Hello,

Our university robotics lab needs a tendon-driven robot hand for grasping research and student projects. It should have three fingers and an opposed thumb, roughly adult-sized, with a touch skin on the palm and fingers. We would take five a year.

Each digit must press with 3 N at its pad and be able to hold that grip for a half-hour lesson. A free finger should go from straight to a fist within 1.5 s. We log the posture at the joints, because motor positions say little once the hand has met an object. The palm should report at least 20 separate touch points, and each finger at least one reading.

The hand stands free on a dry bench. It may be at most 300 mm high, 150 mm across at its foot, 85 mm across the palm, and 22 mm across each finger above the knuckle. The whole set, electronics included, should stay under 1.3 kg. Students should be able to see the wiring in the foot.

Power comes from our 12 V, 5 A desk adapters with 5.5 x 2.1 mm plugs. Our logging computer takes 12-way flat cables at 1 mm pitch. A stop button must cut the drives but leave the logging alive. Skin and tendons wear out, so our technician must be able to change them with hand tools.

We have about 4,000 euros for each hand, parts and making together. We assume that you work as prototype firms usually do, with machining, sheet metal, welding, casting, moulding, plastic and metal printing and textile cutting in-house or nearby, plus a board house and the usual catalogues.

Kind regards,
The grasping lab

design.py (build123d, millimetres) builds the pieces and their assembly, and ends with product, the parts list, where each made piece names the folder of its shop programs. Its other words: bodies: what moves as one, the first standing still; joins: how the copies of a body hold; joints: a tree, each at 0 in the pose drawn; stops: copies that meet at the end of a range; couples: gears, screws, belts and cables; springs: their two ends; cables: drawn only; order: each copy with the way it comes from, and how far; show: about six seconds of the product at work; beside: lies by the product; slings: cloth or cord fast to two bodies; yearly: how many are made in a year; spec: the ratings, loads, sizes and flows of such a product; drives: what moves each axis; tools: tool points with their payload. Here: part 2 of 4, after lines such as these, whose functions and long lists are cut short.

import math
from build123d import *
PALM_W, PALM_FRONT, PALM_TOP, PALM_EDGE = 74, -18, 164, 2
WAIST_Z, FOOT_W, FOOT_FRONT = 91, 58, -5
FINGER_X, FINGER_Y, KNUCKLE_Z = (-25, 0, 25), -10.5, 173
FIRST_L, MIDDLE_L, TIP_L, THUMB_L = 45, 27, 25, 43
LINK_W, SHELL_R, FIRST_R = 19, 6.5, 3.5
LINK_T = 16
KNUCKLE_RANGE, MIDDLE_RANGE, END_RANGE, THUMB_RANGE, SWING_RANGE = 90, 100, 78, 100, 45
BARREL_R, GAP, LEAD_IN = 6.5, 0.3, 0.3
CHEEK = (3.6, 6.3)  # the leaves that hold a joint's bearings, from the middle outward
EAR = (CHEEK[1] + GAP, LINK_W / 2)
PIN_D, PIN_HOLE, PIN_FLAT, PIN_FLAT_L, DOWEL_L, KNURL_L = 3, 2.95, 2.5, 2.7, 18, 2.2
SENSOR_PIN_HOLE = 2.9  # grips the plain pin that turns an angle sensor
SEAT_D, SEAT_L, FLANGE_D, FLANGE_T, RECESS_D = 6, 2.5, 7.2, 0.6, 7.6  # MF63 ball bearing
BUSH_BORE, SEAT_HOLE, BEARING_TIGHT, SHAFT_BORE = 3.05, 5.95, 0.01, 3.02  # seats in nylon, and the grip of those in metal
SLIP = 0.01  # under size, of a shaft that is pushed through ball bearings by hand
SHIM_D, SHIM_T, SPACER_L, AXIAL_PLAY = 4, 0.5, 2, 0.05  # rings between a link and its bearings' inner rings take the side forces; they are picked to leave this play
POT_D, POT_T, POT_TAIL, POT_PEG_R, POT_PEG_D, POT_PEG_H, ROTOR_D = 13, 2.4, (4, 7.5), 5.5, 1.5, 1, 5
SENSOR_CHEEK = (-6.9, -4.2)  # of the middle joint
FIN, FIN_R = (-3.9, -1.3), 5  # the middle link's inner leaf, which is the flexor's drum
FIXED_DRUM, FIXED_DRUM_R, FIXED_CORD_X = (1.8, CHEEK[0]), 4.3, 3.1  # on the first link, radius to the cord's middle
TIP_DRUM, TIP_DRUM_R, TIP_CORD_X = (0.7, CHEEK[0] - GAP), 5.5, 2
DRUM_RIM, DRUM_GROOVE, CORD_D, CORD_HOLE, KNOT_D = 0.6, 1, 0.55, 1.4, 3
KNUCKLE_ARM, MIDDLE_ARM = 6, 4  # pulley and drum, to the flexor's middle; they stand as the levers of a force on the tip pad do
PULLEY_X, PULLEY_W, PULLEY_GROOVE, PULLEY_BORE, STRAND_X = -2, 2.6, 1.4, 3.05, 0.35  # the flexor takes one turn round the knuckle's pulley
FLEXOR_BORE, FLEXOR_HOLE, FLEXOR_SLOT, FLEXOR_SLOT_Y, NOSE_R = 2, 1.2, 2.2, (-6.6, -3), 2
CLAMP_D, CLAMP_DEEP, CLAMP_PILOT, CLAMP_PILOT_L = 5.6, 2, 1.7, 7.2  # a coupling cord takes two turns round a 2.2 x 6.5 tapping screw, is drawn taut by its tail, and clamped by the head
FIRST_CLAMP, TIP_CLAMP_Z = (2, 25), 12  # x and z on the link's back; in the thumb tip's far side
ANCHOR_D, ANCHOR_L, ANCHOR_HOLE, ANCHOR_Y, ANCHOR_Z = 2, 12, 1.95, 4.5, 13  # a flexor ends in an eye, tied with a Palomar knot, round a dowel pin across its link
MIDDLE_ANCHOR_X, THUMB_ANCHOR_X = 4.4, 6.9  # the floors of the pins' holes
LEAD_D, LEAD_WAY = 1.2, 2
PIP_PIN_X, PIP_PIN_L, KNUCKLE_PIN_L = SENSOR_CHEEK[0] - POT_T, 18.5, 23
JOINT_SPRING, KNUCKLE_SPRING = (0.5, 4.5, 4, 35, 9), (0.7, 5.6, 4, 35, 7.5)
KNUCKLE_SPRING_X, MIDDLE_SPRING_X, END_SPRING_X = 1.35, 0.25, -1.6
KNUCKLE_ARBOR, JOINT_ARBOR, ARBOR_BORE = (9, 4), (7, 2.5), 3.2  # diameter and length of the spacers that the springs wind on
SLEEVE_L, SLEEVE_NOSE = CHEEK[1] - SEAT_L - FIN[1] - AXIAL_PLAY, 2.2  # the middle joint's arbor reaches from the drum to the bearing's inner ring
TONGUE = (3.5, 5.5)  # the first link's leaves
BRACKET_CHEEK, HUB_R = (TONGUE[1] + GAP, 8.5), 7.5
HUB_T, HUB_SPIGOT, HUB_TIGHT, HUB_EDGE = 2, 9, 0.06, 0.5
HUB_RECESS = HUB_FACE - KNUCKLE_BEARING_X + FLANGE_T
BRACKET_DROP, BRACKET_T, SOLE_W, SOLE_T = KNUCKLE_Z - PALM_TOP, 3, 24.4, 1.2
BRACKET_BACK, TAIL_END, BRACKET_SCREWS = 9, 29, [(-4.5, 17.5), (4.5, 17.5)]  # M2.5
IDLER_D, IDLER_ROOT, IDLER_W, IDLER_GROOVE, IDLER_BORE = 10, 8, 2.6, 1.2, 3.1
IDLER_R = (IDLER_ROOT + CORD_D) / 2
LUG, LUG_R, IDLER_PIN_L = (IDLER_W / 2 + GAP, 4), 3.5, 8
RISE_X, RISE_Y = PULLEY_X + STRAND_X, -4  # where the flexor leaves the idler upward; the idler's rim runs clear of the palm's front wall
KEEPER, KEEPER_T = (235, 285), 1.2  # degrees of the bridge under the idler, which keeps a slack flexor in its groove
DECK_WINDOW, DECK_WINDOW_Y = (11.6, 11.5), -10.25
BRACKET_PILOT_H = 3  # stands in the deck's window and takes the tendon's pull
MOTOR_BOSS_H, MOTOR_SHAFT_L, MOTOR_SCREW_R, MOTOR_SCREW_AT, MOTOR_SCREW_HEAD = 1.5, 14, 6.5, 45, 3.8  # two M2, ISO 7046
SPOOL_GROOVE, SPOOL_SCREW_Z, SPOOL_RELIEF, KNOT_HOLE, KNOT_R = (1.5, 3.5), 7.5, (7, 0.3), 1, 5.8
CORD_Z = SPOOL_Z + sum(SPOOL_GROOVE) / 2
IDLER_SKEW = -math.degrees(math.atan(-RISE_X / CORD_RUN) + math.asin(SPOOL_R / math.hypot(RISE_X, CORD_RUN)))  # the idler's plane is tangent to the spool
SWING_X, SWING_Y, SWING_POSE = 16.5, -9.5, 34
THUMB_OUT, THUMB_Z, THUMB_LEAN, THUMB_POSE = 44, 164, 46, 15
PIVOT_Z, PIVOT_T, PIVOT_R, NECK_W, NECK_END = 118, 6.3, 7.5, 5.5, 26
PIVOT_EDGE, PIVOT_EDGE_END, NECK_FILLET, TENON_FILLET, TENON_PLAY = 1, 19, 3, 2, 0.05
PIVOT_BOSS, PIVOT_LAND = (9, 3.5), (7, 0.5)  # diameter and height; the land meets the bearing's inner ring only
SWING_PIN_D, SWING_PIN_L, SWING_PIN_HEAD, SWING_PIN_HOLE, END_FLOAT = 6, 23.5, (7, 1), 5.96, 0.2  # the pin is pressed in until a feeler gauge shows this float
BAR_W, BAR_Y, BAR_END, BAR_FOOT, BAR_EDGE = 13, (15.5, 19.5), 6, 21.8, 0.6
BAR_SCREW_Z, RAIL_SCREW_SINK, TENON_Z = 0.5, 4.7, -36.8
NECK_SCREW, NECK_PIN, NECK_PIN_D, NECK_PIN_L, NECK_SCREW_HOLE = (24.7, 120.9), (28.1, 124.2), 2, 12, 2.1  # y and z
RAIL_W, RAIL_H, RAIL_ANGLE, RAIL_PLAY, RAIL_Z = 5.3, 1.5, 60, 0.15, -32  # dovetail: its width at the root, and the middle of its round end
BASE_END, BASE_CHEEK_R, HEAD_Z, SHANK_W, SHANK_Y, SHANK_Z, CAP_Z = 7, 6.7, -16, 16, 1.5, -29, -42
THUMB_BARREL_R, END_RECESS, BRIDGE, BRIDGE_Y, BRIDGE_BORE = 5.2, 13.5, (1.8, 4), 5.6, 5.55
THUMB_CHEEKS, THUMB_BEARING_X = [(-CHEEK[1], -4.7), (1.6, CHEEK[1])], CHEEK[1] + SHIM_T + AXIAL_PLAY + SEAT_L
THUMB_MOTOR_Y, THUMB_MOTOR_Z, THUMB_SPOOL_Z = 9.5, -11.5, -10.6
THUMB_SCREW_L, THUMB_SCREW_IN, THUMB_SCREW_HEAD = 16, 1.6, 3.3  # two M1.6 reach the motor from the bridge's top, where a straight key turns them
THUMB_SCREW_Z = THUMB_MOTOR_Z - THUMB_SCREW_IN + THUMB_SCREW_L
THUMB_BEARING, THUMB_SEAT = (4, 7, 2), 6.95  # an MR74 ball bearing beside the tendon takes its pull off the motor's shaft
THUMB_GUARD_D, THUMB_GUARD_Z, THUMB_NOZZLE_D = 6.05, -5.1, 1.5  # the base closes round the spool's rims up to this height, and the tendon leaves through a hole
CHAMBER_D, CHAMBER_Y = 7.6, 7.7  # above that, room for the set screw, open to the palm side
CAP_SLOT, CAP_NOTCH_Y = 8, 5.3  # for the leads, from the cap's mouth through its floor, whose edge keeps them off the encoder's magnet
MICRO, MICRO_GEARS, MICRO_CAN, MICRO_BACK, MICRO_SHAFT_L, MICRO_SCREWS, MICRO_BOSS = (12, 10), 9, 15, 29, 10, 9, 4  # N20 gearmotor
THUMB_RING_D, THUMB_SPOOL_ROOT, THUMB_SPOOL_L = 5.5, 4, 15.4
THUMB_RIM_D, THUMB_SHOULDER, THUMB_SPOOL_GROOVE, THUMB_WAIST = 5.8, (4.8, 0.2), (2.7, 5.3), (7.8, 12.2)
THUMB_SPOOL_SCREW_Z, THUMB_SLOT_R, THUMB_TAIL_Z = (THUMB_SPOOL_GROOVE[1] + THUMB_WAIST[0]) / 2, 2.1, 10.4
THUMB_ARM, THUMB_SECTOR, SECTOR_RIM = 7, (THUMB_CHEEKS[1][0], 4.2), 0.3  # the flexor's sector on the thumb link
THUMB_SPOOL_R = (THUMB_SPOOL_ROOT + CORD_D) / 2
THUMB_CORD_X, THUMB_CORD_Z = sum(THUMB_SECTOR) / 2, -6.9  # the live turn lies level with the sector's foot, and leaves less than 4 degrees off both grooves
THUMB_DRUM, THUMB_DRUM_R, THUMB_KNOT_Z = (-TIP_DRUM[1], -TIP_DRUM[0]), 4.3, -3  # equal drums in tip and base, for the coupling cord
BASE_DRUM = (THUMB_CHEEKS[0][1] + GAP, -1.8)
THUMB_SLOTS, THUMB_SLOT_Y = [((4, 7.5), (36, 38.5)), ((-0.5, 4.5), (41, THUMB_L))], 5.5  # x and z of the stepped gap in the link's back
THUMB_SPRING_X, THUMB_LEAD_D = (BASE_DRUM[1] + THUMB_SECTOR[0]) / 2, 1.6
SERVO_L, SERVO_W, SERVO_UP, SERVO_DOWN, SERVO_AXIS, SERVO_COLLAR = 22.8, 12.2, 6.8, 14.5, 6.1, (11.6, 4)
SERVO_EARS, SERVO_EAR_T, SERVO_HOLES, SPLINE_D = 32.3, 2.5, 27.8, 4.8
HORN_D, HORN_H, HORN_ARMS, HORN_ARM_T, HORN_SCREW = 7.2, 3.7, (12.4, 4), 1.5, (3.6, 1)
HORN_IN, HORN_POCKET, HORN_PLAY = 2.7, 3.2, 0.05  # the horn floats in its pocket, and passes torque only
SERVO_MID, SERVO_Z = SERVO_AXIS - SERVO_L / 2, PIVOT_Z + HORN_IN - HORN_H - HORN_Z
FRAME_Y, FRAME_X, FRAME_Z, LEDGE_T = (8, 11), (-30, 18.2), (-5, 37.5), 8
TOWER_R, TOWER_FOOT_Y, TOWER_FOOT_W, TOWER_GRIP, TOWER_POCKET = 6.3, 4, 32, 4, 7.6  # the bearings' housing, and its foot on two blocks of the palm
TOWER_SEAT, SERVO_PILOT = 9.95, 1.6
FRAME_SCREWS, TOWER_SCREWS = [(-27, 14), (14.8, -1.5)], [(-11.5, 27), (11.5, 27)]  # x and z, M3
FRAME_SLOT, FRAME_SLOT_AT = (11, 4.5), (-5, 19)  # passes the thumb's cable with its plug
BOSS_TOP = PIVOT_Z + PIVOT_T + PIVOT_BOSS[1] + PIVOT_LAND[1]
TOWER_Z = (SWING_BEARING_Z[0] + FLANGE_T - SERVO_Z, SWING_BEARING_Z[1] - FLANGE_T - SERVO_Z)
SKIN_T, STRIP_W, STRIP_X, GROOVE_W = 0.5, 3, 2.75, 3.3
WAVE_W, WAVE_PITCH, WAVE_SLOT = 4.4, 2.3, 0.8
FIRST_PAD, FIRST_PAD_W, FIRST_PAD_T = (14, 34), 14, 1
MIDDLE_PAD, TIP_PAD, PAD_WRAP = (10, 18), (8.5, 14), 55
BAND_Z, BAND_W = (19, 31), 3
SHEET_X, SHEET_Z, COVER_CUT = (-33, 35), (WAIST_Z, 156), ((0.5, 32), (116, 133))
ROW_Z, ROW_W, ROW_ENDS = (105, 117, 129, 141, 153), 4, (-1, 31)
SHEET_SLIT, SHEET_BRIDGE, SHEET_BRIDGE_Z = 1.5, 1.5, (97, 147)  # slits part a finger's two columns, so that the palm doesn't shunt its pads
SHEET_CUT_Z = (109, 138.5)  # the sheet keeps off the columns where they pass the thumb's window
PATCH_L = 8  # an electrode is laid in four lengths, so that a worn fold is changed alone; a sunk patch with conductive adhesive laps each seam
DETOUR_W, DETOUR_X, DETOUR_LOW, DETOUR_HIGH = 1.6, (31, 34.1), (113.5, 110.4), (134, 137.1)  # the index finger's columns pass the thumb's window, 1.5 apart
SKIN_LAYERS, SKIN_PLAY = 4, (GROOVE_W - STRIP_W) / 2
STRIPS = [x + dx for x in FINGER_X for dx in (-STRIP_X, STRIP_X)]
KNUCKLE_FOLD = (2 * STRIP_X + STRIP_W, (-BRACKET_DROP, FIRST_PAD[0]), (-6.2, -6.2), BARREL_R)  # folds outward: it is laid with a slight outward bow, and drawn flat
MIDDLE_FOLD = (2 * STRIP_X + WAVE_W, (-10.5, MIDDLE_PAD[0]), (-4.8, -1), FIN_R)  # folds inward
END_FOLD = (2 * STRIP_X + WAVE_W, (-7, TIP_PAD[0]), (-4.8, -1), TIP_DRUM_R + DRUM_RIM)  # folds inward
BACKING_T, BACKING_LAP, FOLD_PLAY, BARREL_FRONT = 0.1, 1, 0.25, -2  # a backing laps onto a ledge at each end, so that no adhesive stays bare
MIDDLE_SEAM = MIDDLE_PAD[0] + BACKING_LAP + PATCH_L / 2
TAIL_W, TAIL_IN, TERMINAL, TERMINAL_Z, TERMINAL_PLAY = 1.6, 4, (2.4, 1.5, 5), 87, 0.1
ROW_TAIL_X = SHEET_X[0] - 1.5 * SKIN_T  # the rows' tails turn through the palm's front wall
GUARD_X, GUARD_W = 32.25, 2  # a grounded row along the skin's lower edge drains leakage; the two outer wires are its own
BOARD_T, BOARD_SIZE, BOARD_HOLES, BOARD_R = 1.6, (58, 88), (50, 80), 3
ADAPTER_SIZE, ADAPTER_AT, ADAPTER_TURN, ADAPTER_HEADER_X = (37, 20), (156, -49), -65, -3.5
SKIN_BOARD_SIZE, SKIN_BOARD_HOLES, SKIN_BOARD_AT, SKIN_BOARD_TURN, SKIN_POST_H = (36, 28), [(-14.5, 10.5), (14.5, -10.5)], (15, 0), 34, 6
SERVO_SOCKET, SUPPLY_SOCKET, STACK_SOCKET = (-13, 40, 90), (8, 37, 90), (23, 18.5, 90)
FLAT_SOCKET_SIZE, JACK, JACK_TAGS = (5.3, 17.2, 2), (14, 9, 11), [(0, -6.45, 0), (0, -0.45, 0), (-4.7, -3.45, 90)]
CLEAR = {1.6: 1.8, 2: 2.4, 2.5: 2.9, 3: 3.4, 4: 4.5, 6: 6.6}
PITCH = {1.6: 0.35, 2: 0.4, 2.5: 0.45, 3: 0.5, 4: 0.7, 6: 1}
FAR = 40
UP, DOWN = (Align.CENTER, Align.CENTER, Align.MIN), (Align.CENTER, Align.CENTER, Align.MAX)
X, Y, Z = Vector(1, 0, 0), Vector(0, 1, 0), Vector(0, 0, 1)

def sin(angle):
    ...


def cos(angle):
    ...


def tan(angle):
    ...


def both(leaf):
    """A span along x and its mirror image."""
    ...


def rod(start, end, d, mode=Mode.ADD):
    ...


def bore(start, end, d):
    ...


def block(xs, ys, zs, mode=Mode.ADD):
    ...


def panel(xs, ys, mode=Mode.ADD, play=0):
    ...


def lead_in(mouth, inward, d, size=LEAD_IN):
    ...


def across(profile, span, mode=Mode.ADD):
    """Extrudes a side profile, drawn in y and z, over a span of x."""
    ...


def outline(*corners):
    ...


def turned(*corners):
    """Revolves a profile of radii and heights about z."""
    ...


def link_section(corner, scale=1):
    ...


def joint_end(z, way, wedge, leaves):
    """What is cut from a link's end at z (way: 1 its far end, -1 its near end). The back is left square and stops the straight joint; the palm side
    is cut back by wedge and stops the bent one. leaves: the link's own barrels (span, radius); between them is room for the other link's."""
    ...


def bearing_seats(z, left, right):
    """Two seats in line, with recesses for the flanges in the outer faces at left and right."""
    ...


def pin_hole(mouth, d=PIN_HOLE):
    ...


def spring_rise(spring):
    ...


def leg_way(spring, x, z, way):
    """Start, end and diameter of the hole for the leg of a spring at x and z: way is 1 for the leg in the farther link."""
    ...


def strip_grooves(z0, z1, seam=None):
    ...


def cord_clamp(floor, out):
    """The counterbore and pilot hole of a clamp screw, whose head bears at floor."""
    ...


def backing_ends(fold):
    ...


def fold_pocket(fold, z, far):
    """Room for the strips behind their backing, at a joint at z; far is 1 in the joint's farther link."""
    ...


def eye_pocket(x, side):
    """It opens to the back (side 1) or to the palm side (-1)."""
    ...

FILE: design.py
def cord_groove(x, radius, rim):
    """The groove round the palm side of a drum at x."""
    with BuildSketch() as groove:
        Rectangle(LINK_T, 2 * (rim + GAP), align=(Align.MAX, Align.CENTER))
        Circle(radius - CORD_D / 2, mode=Mode.SUBTRACT)
    return Plane.YZ.offset(x - DRUM_GROOVE / 2) * groove.sketch


def flexor_slot(z0, z1):
    """Room for both strands in front of the knuckle's pulley."""
    block((PULLEY_X - FLEXOR_SLOT / 2, PULLEY_X + FLEXOR_SLOT / 2), FLEXOR_SLOT_Y, (z0, z1), Mode.SUBTRACT)


# The flexor's and the coupling cord's ways, in each link's own coordinates
FLEXOR_X, CLAMP_Y = sum(FIN) / 2, LINK_T / 2 - CLAMP_DEEP
FLEXOR_IN, FLEXOR_OUT = Vector(PULLEY_X - STRAND_X, -KNUCKLE_ARM, 0), Vector(FLEXOR_X, -MIDDLE_ARM, FIRST_L)
FLEXOR_WAY = (FLEXOR_OUT - FLEXOR_IN).normalized()
FLEXOR_BACK_Z = MIDDLE_ARM + (FLEXOR_HOLE - CORD_D) / 2
CROSS = math.degrees(math.asin((FIXED_DRUM_R + TIP_DRUM_R) / MIDDLE_L))
CORD_FROM = Vector(FIXED_CORD_X, FIXED_DRUM_R * cos(CROSS), FIXED_DRUM_R * sin(CROSS))
CORD_TO = Vector(TIP_CORD_X, -TIP_DRUM_R * cos(CROSS), MIDDLE_L - TIP_DRUM_R * sin(CROSS))
CORD_START = [Vector(FIXED_CORD_X, CLAMP_Y + CORD_D / 2, FIRST_CLAMP[1] + CLAMP_D / 2), Vector(FIXED_CORD_X, FIXED_DRUM_R + 0.3, FIRST_L - 2)]
SENSOR_WAY = [Vector(-7.6, 0, FIRST_L - POT_TAIL[1] + 1), Vector(-4.5, 9, 12.5)]
THUMB_CROSS = math.degrees(math.asin(2 * THUMB_DRUM_R / THUMB_L))
BASE_CORD_X = sum(BASE_DRUM) / 2
THUMB_CORD = [Vector(x, way * THUMB_DRUM_R * cos(THUMB_CROSS), z + way * THUMB_DRUM_R * sin(THUMB_CROSS)) for x, way, z in ((BASE_CORD_X, 1, 0), (-TIP_CORD_X, -1, THUMB_L))]
MIDDLE_ANCHOR, THUMB_ANCHOR = Vector(MIDDLE_ANCHOR_X, ANCHOR_Y, ANCHOR_Z), Vector(THUMB_ANCHOR_X, -ANCHOR_Y, ANCHOR_Z)
ANCHOR_LEAN = math.degrees(math.atan((THUMB_ARM - ANCHOR_Y) / ANCHOR_Z))  # of the thumb's flexor from the sector to its pin
NOZZLE_X = THUMB_SPOOL_R + 0.2


def tip_knot(x, radius):
    """From the drum in a tip to the notch in its back."""
    return [Vector(x, -1, radius + 0.6), Vector(x, 6.4, 2.2)]


def anchor_mouth(floor):
    return Vector(-LINK_W / 2, floor.Y, floor.Z)


# Fine holes, as start, end and diameter. They are all straight, and a drill clears them after sintering
FIRST_HOLES = [leg_way(KNUCKLE_SPRING, KNUCKLE_SPRING_X, 0, 1), leg_way(JOINT_SPRING, MIDDLE_SPRING_X, FIRST_L, -1), (FLEXOR_IN, FLEXOR_OUT, FLEXOR_BORE), (*SENSOR_WAY[::-1], LEAD_WAY)]
MIDDLE_HOLES = [leg_way(JOINT_SPRING, MIDDLE_SPRING_X, 0, 1), leg_way(JOINT_SPRING, END_SPRING_X, MIDDLE_L, -1), (CORD_FROM, CORD_TO, CORD_HOLE),
                (Vector(FLEXOR_X, LINK_T / 2, FLEXOR_BACK_Z), Vector(FLEXOR_X, -1, FLEXOR_BACK_Z), FLEXOR_HOLE)]
FINGERTIP_HOLES = [leg_way(JOINT_SPRING, END_SPRING_X, 0, 1), (*tip_knot(TIP_CORD_X, TIP_DRUM_R)[::-1], CORD_HOLE)]
TIP_CLAMP = Vector(CLAMP_DEEP - LINK_W / 2, 0, TIP_CLAMP_Z)
TIP_RETURN = [Vector(-TIP_CORD_X, 7.2, 2.8), TIP_CLAMP + (-0.6, 1.6, -1.4)]  # the thumb's coupling cord goes on from the notch to its clamp
THUMB_TIP_HOLES = [leg_way(JOINT_SPRING, -END_SPRING_X, 0, 1), (*tip_knot(-TIP_CORD_X, THUMB_DRUM_R)[::-1], CORD_HOLE), (*TIP_RETURN[::-1], CORD_HOLE)]
THUMB_LINK_HOLES = [leg_way(JOINT_SPRING, THUMB_SPRING_X, 0, 1), leg_way(JOINT_SPRING, -END_SPRING_X, THUMB_L, -1), (*THUMB_CORD, LEAD_WAY)]
THUMB_BASE_HOLES = [leg_way(JOINT_SPRING, THUMB_SPRING_X, 0, -1), (*[Vector(BASE_CORD_X, side * THUMB_BARREL_R, THUMB_KNOT_Z) for side in (-1, 1)], CORD_HOLE),
                    (*[Vector(NOZZLE_X, y, THUMB_CORD_Z) for y in (0, THUMB_MOTOR_Y)], THUMB_NOZZLE_D),
                    *[(*[Vector(x, THUMB_MOTOR_Y, z) for z in (THUMB_SCREW_Z, THUMB_MOTOR_Z - 1)], CLEAR[1.6]) for x in (-MICRO_SCREWS / 2, MICRO_SCREWS / 2)]]
BRACKET_HOLES = [leg_way(KNUCKLE_SPRING, KNUCKLE_SPRING_X, 0, -1)]


def fine_holes(holes):
    for start, end, d in holes:
        bore(start, end, d)


def make_first_link():
    with BuildPart() as link:
        extrude(Plane.XY.offset(-BARREL_R) * link_section(FIRST_R), amount=FIRST_L + 2 * BARREL_R)
        add(joint_end(0, -1, KNUCKLE_RANGE / 2, [(span, BARREL_R) for span in both(TONGUE)]), mode=Mode.SUBTRACT)
        for span in both((TONGUE[1], LINK_W)):  # shoulders above the bracket's cheeks
            block(span, (-LINK_T, LINK_T), (-LINK_T, HUB_R + GAP), Mode.SUBTRACT)
        add(joint_end(FIRST_L, 1, MIDDLE_RANGE / 2, [(SENSOR_CHEEK, BARREL_R), (FIXED_DRUM, FIXED_DRUM_R + DRUM_RIM), (CHEEK, BARREL_R)]), mode=Mode.SUBTRACT)
        with BuildSketch(Plane.YZ.offset(CHEEK[0] - DRUM_GROOVE)):  # the coupling cord's groove, which runs down the back to its clamp
            with Locations((0, FIRST_L)):
                Circle(FIXED_DRUM_R + DRUM_RIM + 0.5)
                Circle(FIXED_DRUM_R - CORD_D / 2, mode=Mode.SUBTRACT)
                Rectangle(LINK_T, LINK_T, align=(Align.CENTER, Align.MIN), mode=Mode.INTERSECT)
            add(outline((CLAMP_Y, FIRST_CLAMP[1]), (LINK_T, FIRST_CLAMP[1]), (LINK_T, FIRST_L), (FIXED_DRUM_R - CORD_D / 2, FIRST_L), (CLAMP_Y, CORD_START[0].Z)))
        extrude(amount=DRUM_GROOVE, mode=Mode.SUBTRACT)
        cord_clamp(Vector(FIRST_CLAMP[0], CLAMP_Y, FIRST_CLAMP[1]), Y)
        pin_hole(TONGUE[1], SENSOR_PIN_HOLE)
        bearing_seats(FIRST_L, SENSOR_CHEEK[0], CHEEK[1])
        block((-LINK_W, SENSOR_CHEEK[0]), (-POT_TAIL[0] / 2 - GAP, POT_TAIL[0] / 2 + GAP), (FIRST_L - POT_TAIL[1] - GAP, FIRST_L), Mode.SUBTRACT)
        bore((SENSOR_CHEEK[0], 0, FIRST_L - POT_PEG_R), (SENSOR_CHEEK[0] + POT_PEG_H + GAP, 0, FIRST_L - POT_PEG_R), POT_PEG_D + 0.2)
        flexor_slot(0, KNUCKLE_FOLD[1][1])
        fold_pocket(KNUCKLE_FOLD, 0, 1)
        fold_pocket(MIDDLE_FOLD, FIRST_L, 0)
        fine_holes(FIRST_HOLES)
        strip_grooves(0, FIRST_L, sum(FIRST_PAD) / 2)
    return link.part


def make_middle_link():
    with BuildPart() as link:
        extrude(Plane.XY.offset(-BARREL_R) * link_section(SHELL_R), amount=MIDDLE_L + 2 * BARREL_R)
        add(joint_end(0, -1, MIDDLE_RANGE / 2, [(FIN, FIN_R), (EAR, BARREL_R)]), mode=Mode.SUBTRACT)
        add(joint_end(MIDDLE_L, 1, END_RANGE / 2, [(span, BARREL_R) for span in both(CHEEK)]), mode=Mode.SUBTRACT)
        pin_hole(LINK_W / 2, SENSOR_PIN_HOLE)
        bearing_seats(MIDDLE_L, -CHEEK[1], CHEEK[1])
        extrude(cord_groove(FLEXOR_X, MIDDLE_ARM, FIN_R), amount=DRUM_GROOVE, mode=Mode.SUBTRACT)
        with BuildSketch(Plane.YZ.offset(FLEXOR_X - DRUM_GROOVE / 2)):  # the flexor's fixed end turns up the back over a rounded nose
            with Locations((CLAMP_Y - NOSE_R, FLEXOR_BACK_Z)):
                Rectangle(LINK_T, ANCHOR_Z - FLEXOR_BACK_Z, align=Align.MIN)
            with Locations((CLAMP_Y, FLEXOR_BACK_Z + CORD_D / 2)):
                RectangleRounded(LINK_T, LINK_T, NOSE_R, align=(Align.MAX, Align.MIN), mode=Mode.SUBTRACT)
        extrude(amount=DRUM_GROOVE, mode=Mode.SUBTRACT)
        fine_holes(MIDDLE_HOLES)
        bore(anchor_mouth(MIDDLE_ANCHOR), MIDDLE_ANCHOR, ANCHOR_HOLE)
        eye_pocket(FLEXOR_X, 1)
        fold_pocket(MIDDLE_FOLD, 0, 1)
        fold_pocket(END_FOLD, MIDDLE_L, 0)
        strip_grooves(0, MIDDLE_L, MIDDLE_SEAM)
    return link.part


def domed_tip(drum, radius, holes):
    """The last link of a finger or the thumb, with a drum over a span of x; its spring lies on the other side."""
    dome, x = TIP_L - LINK_W / 2, sum(drum) / 2
    knot = tip_knot(x, radius)
    with BuildPart() as tip:
        extrude(Plane.XY.offset(-BARREL_R) * link_section(SHELL_R), amount=dome + BARREL_R)
        loft([Plane.XY.offset(dome + LINK_W / 2 * sin(a)) * link_section(SHELL_R, cos(a)) for a in range(0, 90, 12)])
        add(joint_end(0, -1, END_RANGE / 2, [(both(EAR)[0], BARREL_R), (drum, radius + DRUM_RIM), (EAR, BARREL_R)]), mode=Mode.SUBTRACT)
        extrude(cord_groove(x, radius, radius + DRUM_RIM), amount=DRUM_GROOVE, mode=Mode.SUBTRACT)
        block((x - KNOT_D / 2, x + KNOT_D / 2), (knot[1].Y - 0.6, LINK_T), (0, KNOT_D + 0.5), Mode.SUBTRACT)  # notch for the cord's knot
        pin_hole(LINK_W / 2)
        fine_holes(holes)
    return tip.part


def make_fingertip():
    with BuildPart() as tip:
        add(domed_tip(TIP_DRUM, TIP_DRUM_R, FINGERTIP_HOLES))
        fold_pocket(END_FOLD, 0, 1)
        strip_grooves(0, TIP_PAD[1])
    return tip.part


def make_thumb_tip():
    with BuildPart() as tip:
        add(domed_tip(THUMB_DRUM, THUMB_DRUM_R, THUMB_TIP_HOLES))
        cord_clamp(TIP_CLAMP, -X)
    return tip.part


IDLER = Location((RISE_X, RISE_Y, CORD_Z + IDLER_R - KNUCKLE_Z), (0, 0, IDLER_SKEW)) * Pos(0, IDLER_R, 0)


def idler_lugs():
    inner, outer = IDLER_D / 2 + GAP, IDLER_D / 2 + GAP + KEEPER_T
    with BuildPart() as lugs:
        with BuildSketch(mode=Mode.PRIVATE) as web:
            Circle(outer)
            add(outline((0, 0), *[(IDLER_D * cos(a), IDLER_D * sin(a)) for a in KEEPER]), mode=Mode.INTERSECT)
        across(web.sketch, (-LUG[1], LUG[1]))
        bore((-LUG[0], 0, 0), (LUG[0], 0, 0), 2 * inner)
        with BuildSketch(mode=Mode.PRIVATE) as side:
            Circle(LUG_R)
            Rectangle(2 * LUG_R, -BRACKET_DROP - IDLER.position.Z, align=(Align.CENTER, Align.MIN))
        for span in both(LUG):
            across(side.sketch, span)
        pin_hole(LUG[1])
    return lugs.part


def make_knuckle_bracket():
    inner, outer = BRACKET_CHEEK
    with BuildPart() as bracket:
        block((-inner, inner), (-HUB_R, BRACKET_BACK), (-BRACKET_DROP, 0))
        add(joint_end(0, 1, KNUCKLE_RANGE / 2, []), mode=Mode.SUBTRACT)
        with BuildSketch(mode=Mode.PRIVATE) as cheek:
            Circle(HUB_R)
            Rectangle(2 * HUB_R, BRACKET_DROP, align=(Align.CENTER, Align.MAX))
        for span in both(BRACKET_CHEEK):
            across(cheek.sketch, span)
        block((-SOLE_W / 2, SOLE_W / 2), (-HUB_R, HUB_R), (-BRACKET_DROP, SOLE_T - BRACKET_DROP))
        with BuildSketch(Plane.XY.offset(-BRACKET_DROP)):  # tail
            with Locations((0, (TAIL_END + BARREL_R - 1) / 2)):
                RectangleRounded(2 * outer, TAIL_END - BARREL_R + 1, 2)
            with Locations(*BRACKET_SCREWS):
                Circle(CLEAR[2.5] / 2, mode=Mode.SUBTRACT)
        extrude(amount=BRACKET_T)
        with Locations((0, DECK_WINDOW_Y - FINGER_Y, -BRACKET_DROP)):
            Box(DECK_WINDOW[0] - GAP, DECK_WINDOW[1] - GAP, BRACKET_PILOT_H, align=DOWN)
        chamfer(bracket.faces().sort_by(Axis.Z)[0].edges(), LEAD_IN)
        add(idler_lugs().moved(IDLER))
        for span in both(BRACKET_CHEEK):
            bore((span[0], 0, 0), (span[1], 0, 0), HUB_SPIGOT)
        fine_holes(BRACKET_HOLES)
        flexor_slot(-BRACKET_DROP - BRACKET_PILOT_H, 0)
        fold_pocket(KNUCKLE_FOLD, 0, 0)
    return bracket.part


HUB_SPIGOT_L = BRACKET_CHEEK[1] - BRACKET_CHEEK[0] - 0.2


def make_knuckle_hub():
    spigot, seat, recess = (HUB_SPIGOT + HUB_TIGHT) / 2, (SEAT_D - BEARING_TIGHT) / 2, RECESS_D / 2
    with BuildPart() as hub:
        turned((seat, -HUB_SPIGOT_L), (spigot - LEAD_IN, -HUB_SPIGOT_L), (spigot, LEAD_IN - HUB_SPIGOT_L), (spigot, 0), (HUB_R, 0), (HUB_R, HUB_T - HUB_EDGE), (HUB_R - HUB_EDGE, HUB_T),
               (recess, HUB_T), (recess, HUB_T - HUB_RECESS), (seat, HUB_T - HUB_RECESS))
        bore((POT_PEG_R, 0, HUB_T), (POT_PEG_R, 0, 0), POT_PEG_D + 0.1)  # for the sensor's peg
    return hub.part


def make_sensor_pin(length):
    with BuildPart() as pin:
        Cylinder((PIN_D - SLIP) / 2, length, align=UP)
        chamfer(pin.edges().filter_by(GeomType.CIRCLE), LEAD_IN)
        block((PIN_FLAT - PIN_D / 2, PIN_D), (-PIN_D, PIN_D), (length - PIN_FLAT_L, length), Mode.SUBTRACT)
    return pin.part


def make_knuckle_pin():
    return make_sensor_pin(KNUCKLE_PIN_L)


def make_middle_pin():
    return make_sensor_pin(PIP_PIN_L)


def make_joint_sleeve():
    inner, body, nose, step = BUSH_BORE / 2, JOINT_ARBOR[0] / 2, SHIM_D / 2, SLEEVE_L - SLEEVE_NOSE
    with BuildPart() as part:
        turned((inner, 0), (body, 0), (body, step), (nose, step), (nose, SLEEVE_L), (inner + LEAD_IN / 2, SLEEVE_L), (inner, SLEEVE_L - LEAD_IN / 2))
    return part.part


def spring_leg(spring, way, bent=0):
    """Root and tip of a leg: way is 1 for the far one, which has turned by bent."""
    turn = Rot(bent * (way > 0), 0, 0)
    return [(turn * Pos(way * spring_rise(spring) / 2, spring[1], z)).position for z in (0, way * spring[4])]


def make_spring(spring, bent=0):
    """A torsion spring about x; its coils are drawn as a ring"""
    wire, radius, half = spring[0], spring[1], spring_rise(spring) / 2
    with BuildPart() as coil:
        with BuildSketch():
            with Locations((0, radius)):
                SlotOverall(2 * half + wire, wire)
        revolve(axis=Axis.X)
        for way in (-1, 1):
            rod(*spring_leg(spring, way, bent), wire - 0.01)
    return coil.part


def make_joint_spring():
    return make_spring(JOINT_SPRING)


def make_thumb_spring():
    return make_spring(JOINT_SPRING, THUMB_POSE)


def make_knuckle_spring():
    return make_spring(KNUCKLE_SPRING)


# ---------------------------------------------------------------- Thumb

THUMB_BASE = Location((0, THUMB_OUT, THUMB_Z), (-THUMB_LEAN, 0, 0))


def horn_outline(play=0):
    with BuildSketch() as horn:
        Circle(HORN_D / 2 + play)
        SlotOverall(HORN_ARMS[0] + 2 * play, HORN_ARMS[1] + 2 * play)
    return horn.sketch


def on_bar(y, z):
    """Where a point of the base link's side view lies in the pivot piece's."""
    return tuple((THUMB_BASE * Pos(0, y, z)).position)[1:]


PIVOT_TOP = PIVOT_Z + PIVOT_T
TENON_Y = BAR_Y[0] + GAP
TENON_ROOT = (THUMB_OUT + (TENON_Y + (PIVOT_TOP - THUMB_Z) * sin(THUMB_LEAN)) / cos(THUMB_LEAN), PIVOT_TOP)
TENON = [(NECK_END, PIVOT_Z), on_bar(BAR_Y[1], TENON_Z), on_bar(TENON_Y, TENON_Z), TENON_ROOT]  # y and z

def pivot_plan(end):
    with BuildSketch() as plan:
        Circle(PIVOT_R)
        Rectangle(NECK_W, end, align=(Align.CENTER, Align.MIN))
        fillet(plan.vertices().filter_by(lambda v: 0 < v.Y < PIVOT_R), NECK_FILLET)
    return plan.sketch


def make_pivot_piece():
    with BuildPart() as pivot:
        extrude(Plane.XY.offset(PIVOT_Z) * pivot_plan(PIVOT_EDGE_END), amount=PIVOT_T)
        fillet(pivot.faces().sort_by(Axis.Z)[-1].edges().sort_by(Axis.Y)[:-1], PIVOT_EDGE)
        with BuildSketch(mode=Mode.PRIVATE) as tenon:  # it stands in the side bar's slot
            add(outline((PIVOT_EDGE_END, PIVOT_Z), *TENON, (PIVOT_EDGE_END, PIVOT_TOP)))
            fillet(tenon.vertices().sort_by_distance((*TENON_ROOT, 0))[0], TENON_FILLET)
        across(tenon.sketch, (-NECK_W / 2, NECK_W / 2))
        with BuildSketch(mode=Mode.PRIVATE) as cutter:  # the rounding runs out in the cutter's own shape
            Rectangle(2 * PIVOT_EDGE, PIVOT_EDGE, align=(Align.MIN, Align.MAX))
            with Locations((2 * PIVOT_EDGE, -PIVOT_EDGE)):
                Circle(PIVOT_EDGE, mode=Mode.SUBTRACT)
        for side in (-1, 1):
            middle = Vector(side * (NECK_W / 2 + PIVOT_EDGE), PIVOT_EDGE_END, PIVOT_TOP)
            revolve(Plane(middle, x_dir=-side * X, z_dir=side * Y) * cutter.sketch, Axis(middle, -side * Z), 90, mode=Mode.SUBTRACT)
        rod((0, 0, PIVOT_TOP), (0, 0, PIVOT_TOP + PIVOT_BOSS[1]), PIVOT_BOSS[0])
        rod((0, 0, PIVOT_TOP), (0, 0, BOSS_TOP), PIVOT_LAND[0])
        extrude(Plane.XY.offset(PIVOT_Z) * horn_outline(HORN_PLAY), amount=HORN_POCKET, mode=Mode.SUBTRACT)
        bore((0, 0, PIVOT_Z), (0, 0, BOSS_TOP), SWING_PIN_HOLE)
        lead_in((0, 0, BOSS_TOP), -Z, SWING_PIN_HOLE, 0.2)
        bore((-NECK_W, *NECK_SCREW), (NECK_W, *NECK_SCREW), NECK_SCREW_HOLE)
        bore((-NECK_W, *NECK_PIN), (NECK_W, *NECK_PIN), NECK_PIN_D)
    return pivot.part


def make_swing_pin():
    shank, (head, high) = (SWING_PIN_D - SLIP) / 2, SWING_PIN_HEAD
    with BuildPart() as pin:
        turned((0, -SWING_PIN_L), (shank - LEAD_IN, -SWING_PIN_L), (shank, LEAD_IN - SWING_PIN_L), (shank, 0), (head / 2, 0), (head / 2, high), (0, high))
    return pin.part


def dovetail(z0, z1, play=0):
    """The rail between two heights; it ends round below RAIL_Z."""
    root, high, y = RAIL_W / 2 + play, RAIL_H + play, BAR_Y[0]
    crest = root + high / tan(RAIL_ANGLE)
    with BuildPart() as rail:
        extrude(Plane.XY.offset(z0) * outline((-root, y), (root, y), (crest, y + high), (-crest, y + high)), amount=z1 - z0, dir=Z)
        if z0 == RAIL_Z:
            revolve(Plane.XY.offset(z0) * outline((0, y), (root, y), (crest, y + high), (0, y + high)), Axis((0, 0, z0), Y), 180)
    return rail.part


def from_pivot(y, z):
    """Where a point of the pivot piece's side view lies in the base link's."""
    return tuple((THUMB_BASE.inverse() * Pos(0, y, z)).position)[1:]


BAR_SLOT, BAR_CORNER, BAR_ROOT = NECK_W + 2 * TENON_PLAY, 2, 2.5
BAR_OUTLINE = [from_pivot(BAR_FOOT, PIVOT_Z), from_pivot(NECK_END, PIVOT_Z), (BAR_Y[1], TENON_Z), (BAR_Y[1], BAR_END), (BAR_Y[0], BAR_END), (BAR_Y[0], CAP_Z),
               from_pivot(BAR_FOOT, on_bar(BAR_Y[0], CAP_Z)[1])]
BAR_SCREW, BAR_PIN = from_pivot(*NECK_SCREW), from_pivot(*NECK_PIN)


def bar_side():
    with BuildSketch() as side:
        add(outline(*BAR_OUTLINE))
        for corner, radius in ((BAR_OUTLINE[3], BAR_CORNER), (BAR_OUTLINE[5], BAR_ROOT)):
            fillet(side.vertices().sort_by_distance((*corner, 0))[0], radius)
    return side.sketch


def make_side_bar():
    """It is drawn about the thumb's middle joint, like the base link."""
    with BuildPart() as bar:
        across(bar_side(), (-BAR_W / 2, BAR_W / 2))
        chamfer(bar.faces().filter_by(Axis.X).edges(), BAR_EDGE)
        block((-BAR_SLOT / 2, BAR_SLOT / 2), (0, FAR), (-2 * FAR, TENON_Z + TENON_PLAY), Mode.SUBTRACT)
        add(dovetail(RAIL_Z, BAR_END + 1, RAIL_PLAY), mode=Mode.SUBTRACT)
        bore((0, *BAR_SCREW), (-BAR_W, *BAR_SCREW), 2)  # M2
        with Locations(Plane((BAR_W / 2, *BAR_SCREW), z_dir=X)):
            CounterSinkHole(NECK_SCREW_HOLE / 2, MOTOR_SCREW_HEAD / 2 + 0.1, BAR_W / 2, 90)
        bore((BAR_W, *BAR_PIN), (-BAR_W, *BAR_PIN), NECK_PIN_D)
        with Locations(Plane((0, BAR_Y[1], BAR_SCREW_Z), z_dir=Y)):
            CounterSinkHole(CLEAR[2] / 2, RAIL_SCREW_SINK / 2, BAR_Y[1] - BAR_Y[0], 90)
    return bar.part


def can_outline(play=0):
    with BuildSketch() as can:
        Circle(MICRO[0] / 2 + play)
        Rectangle(FAR, MICRO[1] + 2 * play, mode=Mode.INTERSECT)
    return can.sketch


def make_thumb_base():
    back, post, lip = BAR_Y[0], THUMB_DRUM_R + DRUM_RIM, THUMB_SPOOL_Z + THUMB_BEARING[2]
    with BuildPart() as base:
        with BuildSketch(mode=Mode.PRIVATE) as side:
            Circle(BASE_CHEEK_R)
            add(outline((2.5, BASE_END), (back, BASE_END), (back, HEAD_Z), (SHANK_Y, HEAD_Z), (-BASE_CHEEK_R * cos(35), -BASE_CHEEK_R * sin(35)), (0, BASE_CHEEK_R)))
        across(side.sketch, (-LINK_W / 2, LINK_W / 2))
        chamfer(base.edges().filter_by(Axis.Z).group_by(Axis.Y)[-1], 1.5)
        with BuildSketch(Plane.XY.offset(SHANK_Z)):
            with Locations((0, (SHANK_Y + back) / 2)):
                RectangleRounded(SHANK_W, back - SHANK_Y, 2)
        extrude(amount=HEAD_Z - SHANK_Z)
        add(dovetail(SHANK_Z, BAR_END))
        across(outline((-LINK_T, BASE_END), (END_RECESS, BASE_END), (END_RECESS, BRIDGE[0]), (CHAMBER_Y, BRIDGE[0]), (CHAMBER_Y, THUMB_GUARD_Z), (SHANK_Y, THUMB_GUARD_Z), (SHANK_Y, HEAD_Z),
                       (-LINK_T, HEAD_Z)), (-EAR[0], EAR[0]), Mode.SUBTRACT)
        # The floor follows cheeks and sector closer than the tendon is thick, and so keeps it in its groove when it is slack
        for (x0, x1), radius in (*[(span, THUMB_BARREL_R) for span in THUMB_CHEEKS], (THUMB_SECTOR, THUMB_ARM + SECTOR_RIM)):
            bore((x0 - GAP, 0, 0), (x1 + GAP, 0, 0), 2 * (radius + GAP))
        block(BASE_DRUM, (SHANK_Y, post), (THUMB_GUARD_Z, 0))  # the fixed drum and its post
        rod((BASE_DRUM[0], 0, 0), (BASE_DRUM[1], 0, 0), 2 * (THUMB_DRUM_R + DRUM_RIM))
        with BuildSketch(Plane.YZ.offset(BASE_CORD_X - DRUM_GROOVE / 2)):  # the coupling cord's groove
            with Locations((0, THUMB_KNOT_Z)):
                Rectangle(2 * THUMB_BARREL_R + 1, LINK_T / 2 + 1, align=(Align.CENTER, Align.MIN))
            Circle(THUMB_DRUM_R - CORD_D / 2, mode=Mode.SUBTRACT)
        extrude(amount=DRUM_GROOVE, mode=Mode.SUBTRACT)
        block((-EAR[0], EAR[0]), (BRIDGE_Y, END_RECESS), BRIDGE)  # the bridge that carries the spool's outer end
        with Locations((0, THUMB_MOTOR_Y, THUMB_MOTOR_Z)):
            Box(MICRO[0] + GAP, MICRO[1] + 0.2, THUMB_MOTOR_Z - SHANK_Z, align=DOWN, mode=Mode.SUBTRACT)
        for d, zs in ((THUMB_SEAT, (THUMB_MOTOR_Z, lip)), (THUMB_GUARD_D, (lip, THUMB_GUARD_Z)), (CHAMBER_D, (THUMB_GUARD_Z, BRIDGE[0])), (BRIDGE_BORE, BRIDGE)):
            bore(*[(0, THUMB_MOTOR_Y, z) for z in zs], d)
        lead_in((0, THUMB_MOTOR_Y, THUMB_MOTOR_Z), Z, THUMB_SEAT)
        for d, (low, high) in ((CLEAR[1.6], (THUMB_MOTOR_Z, lip)), (THUMB_SCREW_HEAD, (THUMB_SCREW_Z, BRIDGE[1]))):  # no thin wall is left between the screws and the bores
            with BuildSketch(Plane((0, THUMB_MOTOR_Y, low))):
                SlotCenterToCenter(MICRO_SCREWS, d)
            extrude(amount=high - low, mode=Mode.SUBTRACT)
        fine_holes(THUMB_BASE_HOLES)  # the coupling cord is knotted at the palm end of its hole; the motor has play on its screws, and is centred by the spool
        bore((0, END_RECESS - 0.5, BAR_SCREW_Z), (0, BAR_Y[1], BAR_SCREW_Z), CLAMP_PILOT - 0.1)
        for span in both(EAR):
            bore((span[0], 0, 0), (span[1], 0, 0), SEAT_HOLE)
        for span in both((THUMB_BEARING_X - FLANGE_T, LINK_W / 2)):
            bore((span[0], 0, 0), (span[1], 0, 0), RECESS_D)
        bore((-EAR[0], 0, 0), (EAR[0], 0, 0), PIN_D + GAP)
        bore((-LINK_W / 2, 0, -POT_PEG_R), (POT_PEG_H + GAP - LINK_W / 2, 0, -POT_PEG_R), POT_PEG_D + 0.2)  # for the angle sensor on the far side
    return base.part


CAP_LEAD = Vector(0, THUMB_MOTOR_Y - MICRO[1] / 2, THUMB_MOTOR_Z - MICRO_GEARS - MICRO_CAN - 1.5)  # the edge of the encoder's board


def make_motor_cap():
    back, floor = BAR_Y[0], THUMB_MOTOR_Z - MICRO_BACK - GAP
    with BuildPart() as cap:
        with BuildSketch(Plane.XY.offset(CAP_Z)):
            with Locations((0, (SHANK_Y + back) / 2)):
                RectangleRounded(SHANK_W, back - SHANK_Y, 2)
        extrude(amount=SHANK_Z - CAP_Z)
        fillet(cap.faces().sort_by(Axis.Z)[0].edges(), 1.9)
        add(dovetail(RAIL_Z, SHANK_Z))
        clear = (SWING_Y - PALM_FRONT + SKIN_LAYERS * SKIN_T + 0.2) / cos(SWING_RANGE)  # two facets pass the palm's skin at the ends of the swing
        extrude(THUMB_BASE.inverse() * Pos(0, 0, PIVOT_Z) * outline((-FAR, 0), (FAR, 0), (FAR, clear + FAR * tan(SWING_RANGE)), (0, clear), (-FAR, clear + FAR * tan(SWING_RANGE))), amount=FAR, both=True, mode=Mode.SUBTRACT)
        extrude(Pos(0, THUMB_MOTOR_Y, SHANK_Z) * can_outline(0.1), amount=SHANK_Z - THUMB_MOTOR_Z + MICRO_GEARS + MICRO_CAN + 2.2, dir=-Z, mode=Mode.SUBTRACT)
        bore((0, THUMB_MOTOR_Y, floor), (0, THUMB_MOTOR_Y, SHANK_Z), 9)
        block((-CAP_SLOT / 2, CAP_SLOT / 2), (0, THUMB_MOTOR_Y - 1), (floor, SHANK_Z), Mode.SUBTRACT)
        block((-CAP_SLOT / 2, CAP_SLOT / 2), (0, CAP_NOTCH_Y), (CAP_Z, floor), Mode.SUBTRACT)
    return cap.part


def sector(radius):
    """The flexor's way round a quarter of the thumb's middle joint and up the palm side."""
    with BuildSketch() as side:
        Circle(radius)
        Rectangle(FAR, FAR, align=Align.MAX, mode=Mode.INTERSECT)
        Rectangle(radius, ANCHOR_Z, align=(Align.MAX, Align.MIN))
    return side.sketch


def make_thumb_link():
    with BuildPart() as link:
        extrude(Plane.XY.offset(BASE_END) * link_section(SHELL_R), amount=THUMB_L + BARREL_R - BASE_END)
        add(joint_end(THUMB_L, 1, THUMB_RANGE - END_RANGE / 2, [(span, BARREL_R) for span in both(CHEEK)]), mode=Mode.SUBTRACT)
        with BuildSketch(mode=Mode.PRIVATE) as cheek:
            Circle(THUMB_BARREL_R)
            Rectangle(2 * THUMB_BARREL_R, BASE_END, align=(Align.CENTER, Align.MIN))
        for span in THUMB_CHEEKS:
            across(cheek.sketch, span)
        across(sector(THUMB_ARM + SECTOR_RIM), THUMB_SECTOR)
        root = THUMB_ARM - CORD_D / 2
        with BuildSketch(mode=Mode.PRIVATE) as groove:
            add(sector(LINK_T))
            Circle(root, mode=Mode.SUBTRACT)
            add(outline((0, 0), (-root * cos(ANCHOR_LEAN), root * sin(ANCHOR_LEAN)), (CORD_D / 2 - ANCHOR_Y, ANCHOR_Z), (0, ANCHOR_Z)), mode=Mode.SUBTRACT)
        across(groove.sketch, (THUMB_CORD_X - DRUM_GROOVE / 2, THUMB_CORD_X + DRUM_GROOVE / 2), Mode.SUBTRACT)
        bore(anchor_mouth(THUMB_ANCHOR), THUMB_ANCHOR, ANCHOR_HOLE)
        eye_pocket(THUMB_CORD_X, -1)
        for xs, zs in THUMB_SLOTS:
            block(xs, (THUMB_SLOT_Y, LINK_T), zs, Mode.SUBTRACT)
        pin_hole(CHEEK[1], SENSOR_PIN_HOLE)
        bearing_seats(THUMB_L, -CHEEK[1], CHEEK[1])
        fine_holes(THUMB_LINK_HOLES)
    return link.part


def make_thumb_spool():
    inner, foot, shoulder, rim, root, ring = (d / 2 for d in (SHAFT_BORE, THUMB_BEARING[0] - SLIP, THUMB_SHOULDER[0], THUMB_RIM_D, THUMB_SPOOL_ROOT, THUMB_RING_D - SLIP))
    (near, far), (low, high), seat, step = THUMB_SPOOL_GROOVE, THUMB_WAIST, THUMB_BEARING[2], THUMB_BEARING[2] + THUMB_SHOULDER[1]
    with BuildPart() as spool:
        turned((inner, 0), (foot - 0.2, 0), (foot, 0.2), (foot, seat), (shoulder, seat), (shoulder, step), (rim, step), (rim, near), (root, near), (root, far), (rim, far), (rim, low), (root, low),
               (root, high), (ring, high), (ring, THUMB_SPOOL_L), (inner, THUMB_SPOOL_L))
        bore((0, 0, THUMB_SPOOL_SCREW_Z), (rim, 0, THUMB_SPOOL_SCREW_Z), 1.6)  # M1.6 set screw
        # The tendon takes two dead turns, and passes a slot in the collar and a hole in the waist to a knot in the bore
        block((-rim, -THUMB_SLOT_R), (-KNOT_HOLE / 2, KNOT_HOLE / 2), (far, low), Mode.SUBTRACT)
        bore((0, 0, THUMB_TAIL_Z), (-rim, 0, THUMB_TAIL_Z), KNOT_HOLE)
    return spool.part


def make_bush():
    inner, outer, flange = BUSH_BORE / 2, SEAT_D / 2, FLANGE_D / 2
    with BuildPart() as bush:
        turned((inner, 0), (flange, 0), (flange, -FLANGE_T), (outer, -FLANGE_T), (outer, LEAD_IN - SEAT_L), (outer - LEAD_IN, -SEAT_L), (inner, -SEAT_L))
    return bush.part


SERVO_SCREWS = [SERVO_MID - SERVO_HOLES / 2, SERVO_MID + SERVO_HOLES / 2]


def make_servo_frame():
    with BuildPart() as frame:
        block(FRAME_X, FRAME_Y, FRAME_Z)
        fillet(frame.edges().filter_by(Axis.Y), 2)
        for x, side in zip(SERVO_SCREWS, (-1, 1)):  # ledges over the servo's ears
            block((SERVO_MID + side * (SERVO_L / 2 + 0.25), SERVO_MID + side * SERVO_EARS / 2), (-3, FRAME_Y[0]), (SERVO_EAR_T, SERVO_EAR_T + LEDGE_T))
            bore((x, 0, SERVO_EAR_T), (x, 0, SERVO_EAR_T + LEDGE_T), SERVO_PILOT)
        with BuildSketch(Plane.XY.offset(TOWER_Z[0])):  # tower for the swing bearings
            Circle(TOWER_R)
            Rectangle(2 * TOWER_R, TOWER_R, align=(Align.CENTER, Align.MIN))
        extrude(amount=TOWER_Z[1] - TOWER_Z[0])
        block((-TOWER_FOOT_W / 2, TOWER_FOOT_W / 2), (TOWER_FOOT_Y, FRAME_Y[0]), (TOWER_Z[0], FRAME_Z[1]))
        bore((0, 0, TOWER_Z[0]), (0, 0, TOWER_Z[1]), TOWER_SEAT)
        for x, z in FRAME_SCREWS + TOWER_SCREWS:
            bore((x, TOWER_FOOT_Y, z), (x, FRAME_Y[1], z), CLEAR[3])
        for x, z in TOWER_SCREWS:
            bore((x, TOWER_FOOT_Y + TOWER_GRIP, z), (x, FRAME_Y[1], z), 6.4)
        with BuildSketch(Plane.XZ.offset(-FRAME_Y[0])):
            with Locations(FRAME_SLOT_AT):
                SlotOverall(*FRAME_SLOT)
        extrude(amount=FRAME_Y[0] - FRAME_Y[1], mode=Mode.SUBTRACT)
    return frame.part


# ---------------------------------------------------------------- Touch skin. Flat pieces are drawn in x and y, with y up the hand.

STRIP_SEAMS = (SHEET_Z[1], KNUCKLE_Z + sum(FIRST_PAD) / 2, KNUCKLE_Z + FIRST_L + MIDDLE_SEAM, KNUCKLE_Z + FIRST_L + MIDDLE_L + TIP_PAD[1] - 0.5)


def strip_outline(z0, z1, joint=0, waves=0):
    """A strip from z0 to z1, with a meander about the joint that lets it fold."""
    with BuildSketch() as strip:
        with Locations((0, (z0 + z1) / 2)):
            Rectangle(STRIP_W, z1 - z0)
        if waves:
            with Locations((0, joint)):
                RectangleRounded(WAVE_W, (waves + 1) * WAVE_PITCH - WAVE_SLOT, 0.5)
            for k in range(waves):
                with Locations(((-1) ** k * (WAVE_PITCH - WAVE_SLOT + WAVE_W / 2), joint + (k - (waves - 1) / 2) * WAVE_PITCH)):
                    SlotOverall(2 * WAVE_W, WAVE_SLOT, mode=Mode.SUBTRACT)
    return strip.sketch


def flat_piece(sketch, thickness=SKIN_T):
    with BuildPart() as piece:
        extrude(sketch, amount=thickness, dir=Z)
    return piece.part


def make_knuckle_strip():
    return flat_piece(strip_outline(*STRIP_SEAMS[0:2]))


def make_middle_strip():
    return flat_piece(strip_outline(*STRIP_SEAMS[1:3], KNUCKLE_Z + FIRST_L, 7))


def make_end_strip():
    return flat_piece(strip_outline(*STRIP_SEAMS[2:4], KNUCKLE_Z + FIRST_L + MIDDLE_L, 4))


def backing(fold):
    with BuildSketch() as sheet:
        panel((-fold[0] / 2, fold[0] / 2), backing_ends(fold))
    return flat_piece(sheet.sketch, BACKING_T)


def make_knuckle_backing():
    return backing(KNUCKLE_FOLD)


def make_middle_backing():
    return backing(MIDDLE_FOLD)


def make_end_backing():
    return backing(END_FOLD)


def with_tails(electrode, *xs):
    """The tails hang below the palm's waist."""
    with BuildSketch() as whole:
        add(electrode)
        for x in xs:
            panel((x - TAIL_W / 2, x + TAIL_W / 2), (TERMINAL_Z - TAIL_IN, WAIST_Z))
    return flat_piece(whole.sketch)


def make_column():
    return with_tails(strip_outline(*SHEET_Z), 0)


def make_guard_row():
    with BuildSketch() as bar:
        panel((-GUARD_X - TAIL_W / 2, GUARD_X + TAIL_W / 2), (WAIST_Z, WAIST_Z + GUARD_W))
    return with_tails(bar.sketch, -GUARD_X, GUARD_X)


def make_seam_patch():
    return flat_piece(strip_outline(-PATCH_L / 2, PATCH_L / 2))


def detour(k, play=0):
    """One of the index finger's columns, which step aside for the thumb's window."""
    x, around, low, high, half = STRIPS[4 + k], DETOUR_X[k], DETOUR_LOW[k], DETOUR_HIGH[k], DETOUR_W / 2
    with BuildSketch() as column:
        for zs in ((SHEET_Z[0], low), (high, SHEET_Z[1])):
            panel((x - STRIP_W / 2, x + STRIP_W / 2), zs, play=play)
        panel((x - STRIP_W / 2, around + half), (low - half, high + half), play=play)
        panel((0, around - half), (low + half, high - half), Mode.SUBTRACT, -play)
    return column.sketch


def make_inner_column():
    return with_tails(detour(0), STRIPS[4])


def make_outer_column():
    return with_tails(detour(1), STRIPS[5])


def skin_lands(xs, zs):
    """The palm's raised faces between the columns"""
    with BuildSketch() as lands:
        panel((xs[0], xs[1] - SKIN_T), zs)
        panel((COVER_CUT[0][0], DETOUR_X[0]), (COVER_CUT[1][0], DETOUR_HIGH[0]), Mode.SUBTRACT)
        for x in STRIPS[:4]:
            panel((x - STRIP_W / 2, x + STRIP_W / 2), SHEET_Z, Mode.SUBTRACT, SKIN_PLAY)
        for k in (0, 1):
            add(detour(k, SKIN_PLAY), mode=Mode.SUBTRACT)
    return lands.sketch


def make_palm_sheet():
    ends = [SHEET_Z[0], *[z + side * SHEET_BRIDGE / 2 for z in SHEET_BRIDGE_Z for side in (-1, 1)], SHEET_Z[1]]
    with BuildSketch() as sheet:
        panel(SHEET_X, SHEET_Z)
        panel((0, SHEET_X[1]), SHEET_CUT_Z, Mode.SUBTRACT)
        for x in FINGER_X:
            for zs in zip(ends[::2], ends[1::2]):
                panel((x - SHEET_SLIT / 2, x + SHEET_SLIT / 2), zs, Mode.SUBTRACT)
    return flat_piece(sheet.sketch)


def cover_outline():
    with BuildSketch() as cover:
        panel(SHEET_X, SHEET_Z)
        panel(*COVER_CUT, Mode.SUBTRACT)
        fillet(cover.vertices(), 0.5)
    return cover.sketch


def make_palm_cover():
    return flat_piece(cover_outline())


def is_long(z):
    return not SHEET_CUT_Z[0] < z < SHEET_CUT_Z[1]


def make_row_spacer():
    with BuildSketch() as spacer:
        add(cover_outline())
        for z in ROW_Z:
            top = SHEET_Z[1] if z == ROW_Z[-1] else z + ROW_W / 2
            panel((SHEET_X[0], ROW_ENDS[is_long(z)]), (z - ROW_W / 2, top), Mode.SUBTRACT, SKIN_PLAY)
        panel(SHEET_X, (WAIST_Z, WAIST_Z + GUARD_W), Mode.SUBTRACT, SKIN_PLAY)
    return flat_piece(spacer.sketch)


ROW_TAIL_L = SKIN_T + TAIL_IN  # beyond its bend


def row(end):
    """Its tail turns round the sheet's edge."""
    with BuildPart() as electrode:
        block((SHEET_X[0], end), (-ROW_W / 2, ROW_W / 2), (0, SKIN_T))
        with BuildSketch(Plane.XZ):
            with Locations((SHEET_X[0], -SKIN_T)):
                Circle(2 * SKIN_T)
                Circle(SKIN_T, mode=Mode.SUBTRACT)
                Rectangle(FAR, FAR, align=(Align.MAX, Align.MIN), mode=Mode.INTERSECT)
            with Locations((ROW_TAIL_X, -SKIN_T)):
                Rectangle(SKIN_T, ROW_TAIL_L, align=(Align.CENTER, Align.MAX))
        extrude(amount=TAIL_W / 2, both=True)
    return electrode.part


def make_long_row():
    return row(ROW_ENDS[1])


def make_short_row():
    return row(ROW_ENDS[0])


def make_first_pad():
    with BuildSketch() as pad:
        RectangleRounded(FIRST_PAD_W, FIRST_PAD[1] - FIRST_PAD[0], 0.8)
    return flat_piece(pad.sketch, FIRST_PAD_T)


def wrap(corner, window, span):
    """Fabric round a link's section, within a window, over a span of z."""
    with BuildPart() as band:
        with BuildSketch(Plane.XY.offset(span[0])):
            RectangleRounded(LINK_W + 2 * SKIN_T, LINK_T + 2 * SKIN_T, corner + SKIN_T)
            add(link_section(corner), mode=Mode.SUBTRACT)
            add(window, mode=Mode.INTERSECT)
        extrude(amount=span[1] - span[0])
    return band.part


def corner_window(corner, angle, side):
    """What lies between two rays from the middles of the front corners, at an angle from the front: side -1 in front of them, 1 behind."""
    x, y = LINK_W / 2 - corner, corner - LINK_T / 2
    far = (x + LINK_W * sin(angle), y - LINK_W * cos(angle))
    return outline((x, y), far, (FAR, side * FAR), (-FAR, side * FAR), (-far[0], far[1]), (-x, y))


def make_middle_pad():
    return wrap(SHELL_R, corner_window(SHELL_R, PAD_WRAP, -1), MIDDLE_PAD)


def make_tip_pad():
    return wrap(SHELL_R, corner_window(SHELL_R, PAD_WRAP, -1), TIP_PAD)


BAND_END = 15  # degrees short of the link's front


def make_band():
    return wrap(FIRST_R, corner_window(FIRST_R, BAND_END, 1), (-BAND_W / 2, BAND_W / 2))


# ---------------------------------------------------------------- Boards

STACK_SPOTS = [(x * BOARD_HOLES[0] / 2, y * BOARD_HOLES[1] / 2) for x in (-1, 1) for y in (-1, 1)]


def bare_board(size, corner, holes=(), d=0):
    with BuildPart() as board:
        with BuildSketch():
            RectangleRounded(*size, corner)
            if holes:
                with Locations(*holes):
                    Circle(d / 2, mode=Mode.SUBTRACT)
        extrude(amount=BOARD_T)
    return board.part


def make_driver_board():
    with BuildPart() as board:
        add(bare_board(BOARD_SIZE, BOARD_R, STACK_SPOTS, 3.2))
        with BuildSketch():
            for x, y, turn in JACK_TAGS:
                with Locations((SUPPLY_SOCKET[0] + x, SUPPLY_SOCKET[1] + y)):
                    SlotOverall(3, 1, turn)
        extrude(amount=BOARD_T, mode=Mode.SUBTRACT)
    return board.part


def make_control_board():
    return bare_board(BOARD_SIZE, BOARD_R, STACK_SPOTS, 3.2)


def make_skin_board():
    return bare_board(SKIN_BOARD_SIZE, 1, SKIN_BOARD_HOLES, 2.7)


def make_adapter_board():
    return bare_board(ADAPTER_SIZE, 1)


# ---------------------------------------------------------------- Bought parts


def screw(d, length, head, high, dome=0.0):
    """A socket screw; the head bears on z = 0."""
    tip = 0.6 * PITCH.get(d, 1)
    with BuildPart() as part:
        turned((0, -length), (d / 2 - tip, -length), (d / 2, tip - length), (d / 2, 0), (head / 2, 0), (head / 2, high), (0, high))
        fillet(part.edges().filter_by(GeomType.CIRCLE).sort_by(Axis.Z)[-1], dome or 0.1 * high)
        with BuildSketch(Plane.XY.offset(high)):
            RegularPolygon(0.38 * d, 6)
        extrude(amount=-0.55 * high, mode=Mode.SUBTRACT)
    return part.part


def cap_screw(d, length):  # ISO 4762
    return screw(d, length, {1.6: 3, 2: 3.8, 2.5: 4.5, 3: 5.5, 4: 7}[d], d)


def pan_screw(d, length):  # ISO 7045 and tapping screws, with a hexagon for the cross recess
    head, high = {2: (4, 1.6), 2.2: (4.2, 1.8), 2.5: (5, 2.1), 3: (5.6, 2.4)}[d]
    return screw(d, length, head, high, 0.5 * high)

def make_base_bolt():  # ISO 7380 M6 x 35
    with BuildPart() as bolt:
        turned((0, -35), (2.4, -35), (3, -34.4), (3, 0), (0, 0))
        with BuildSketch(Plane.XZ):
            with BuildLine():
                Polyline((2.1, 3.3), (0, 3.3), (0, 0), (5.25, 0), (5.25, 0.5))
                RadiusArc((5.25, 0.5), (2.1, 3.3), -5.8)
            make_face()
        revolve(axis=Axis.Z)
        with BuildSketch(Plane.XY.offset(3.3)):
            RegularPolygon(2, 6, major_radius=False)
        extrude(amount=-2, mode=Mode.SUBTRACT)
    return bolt.part
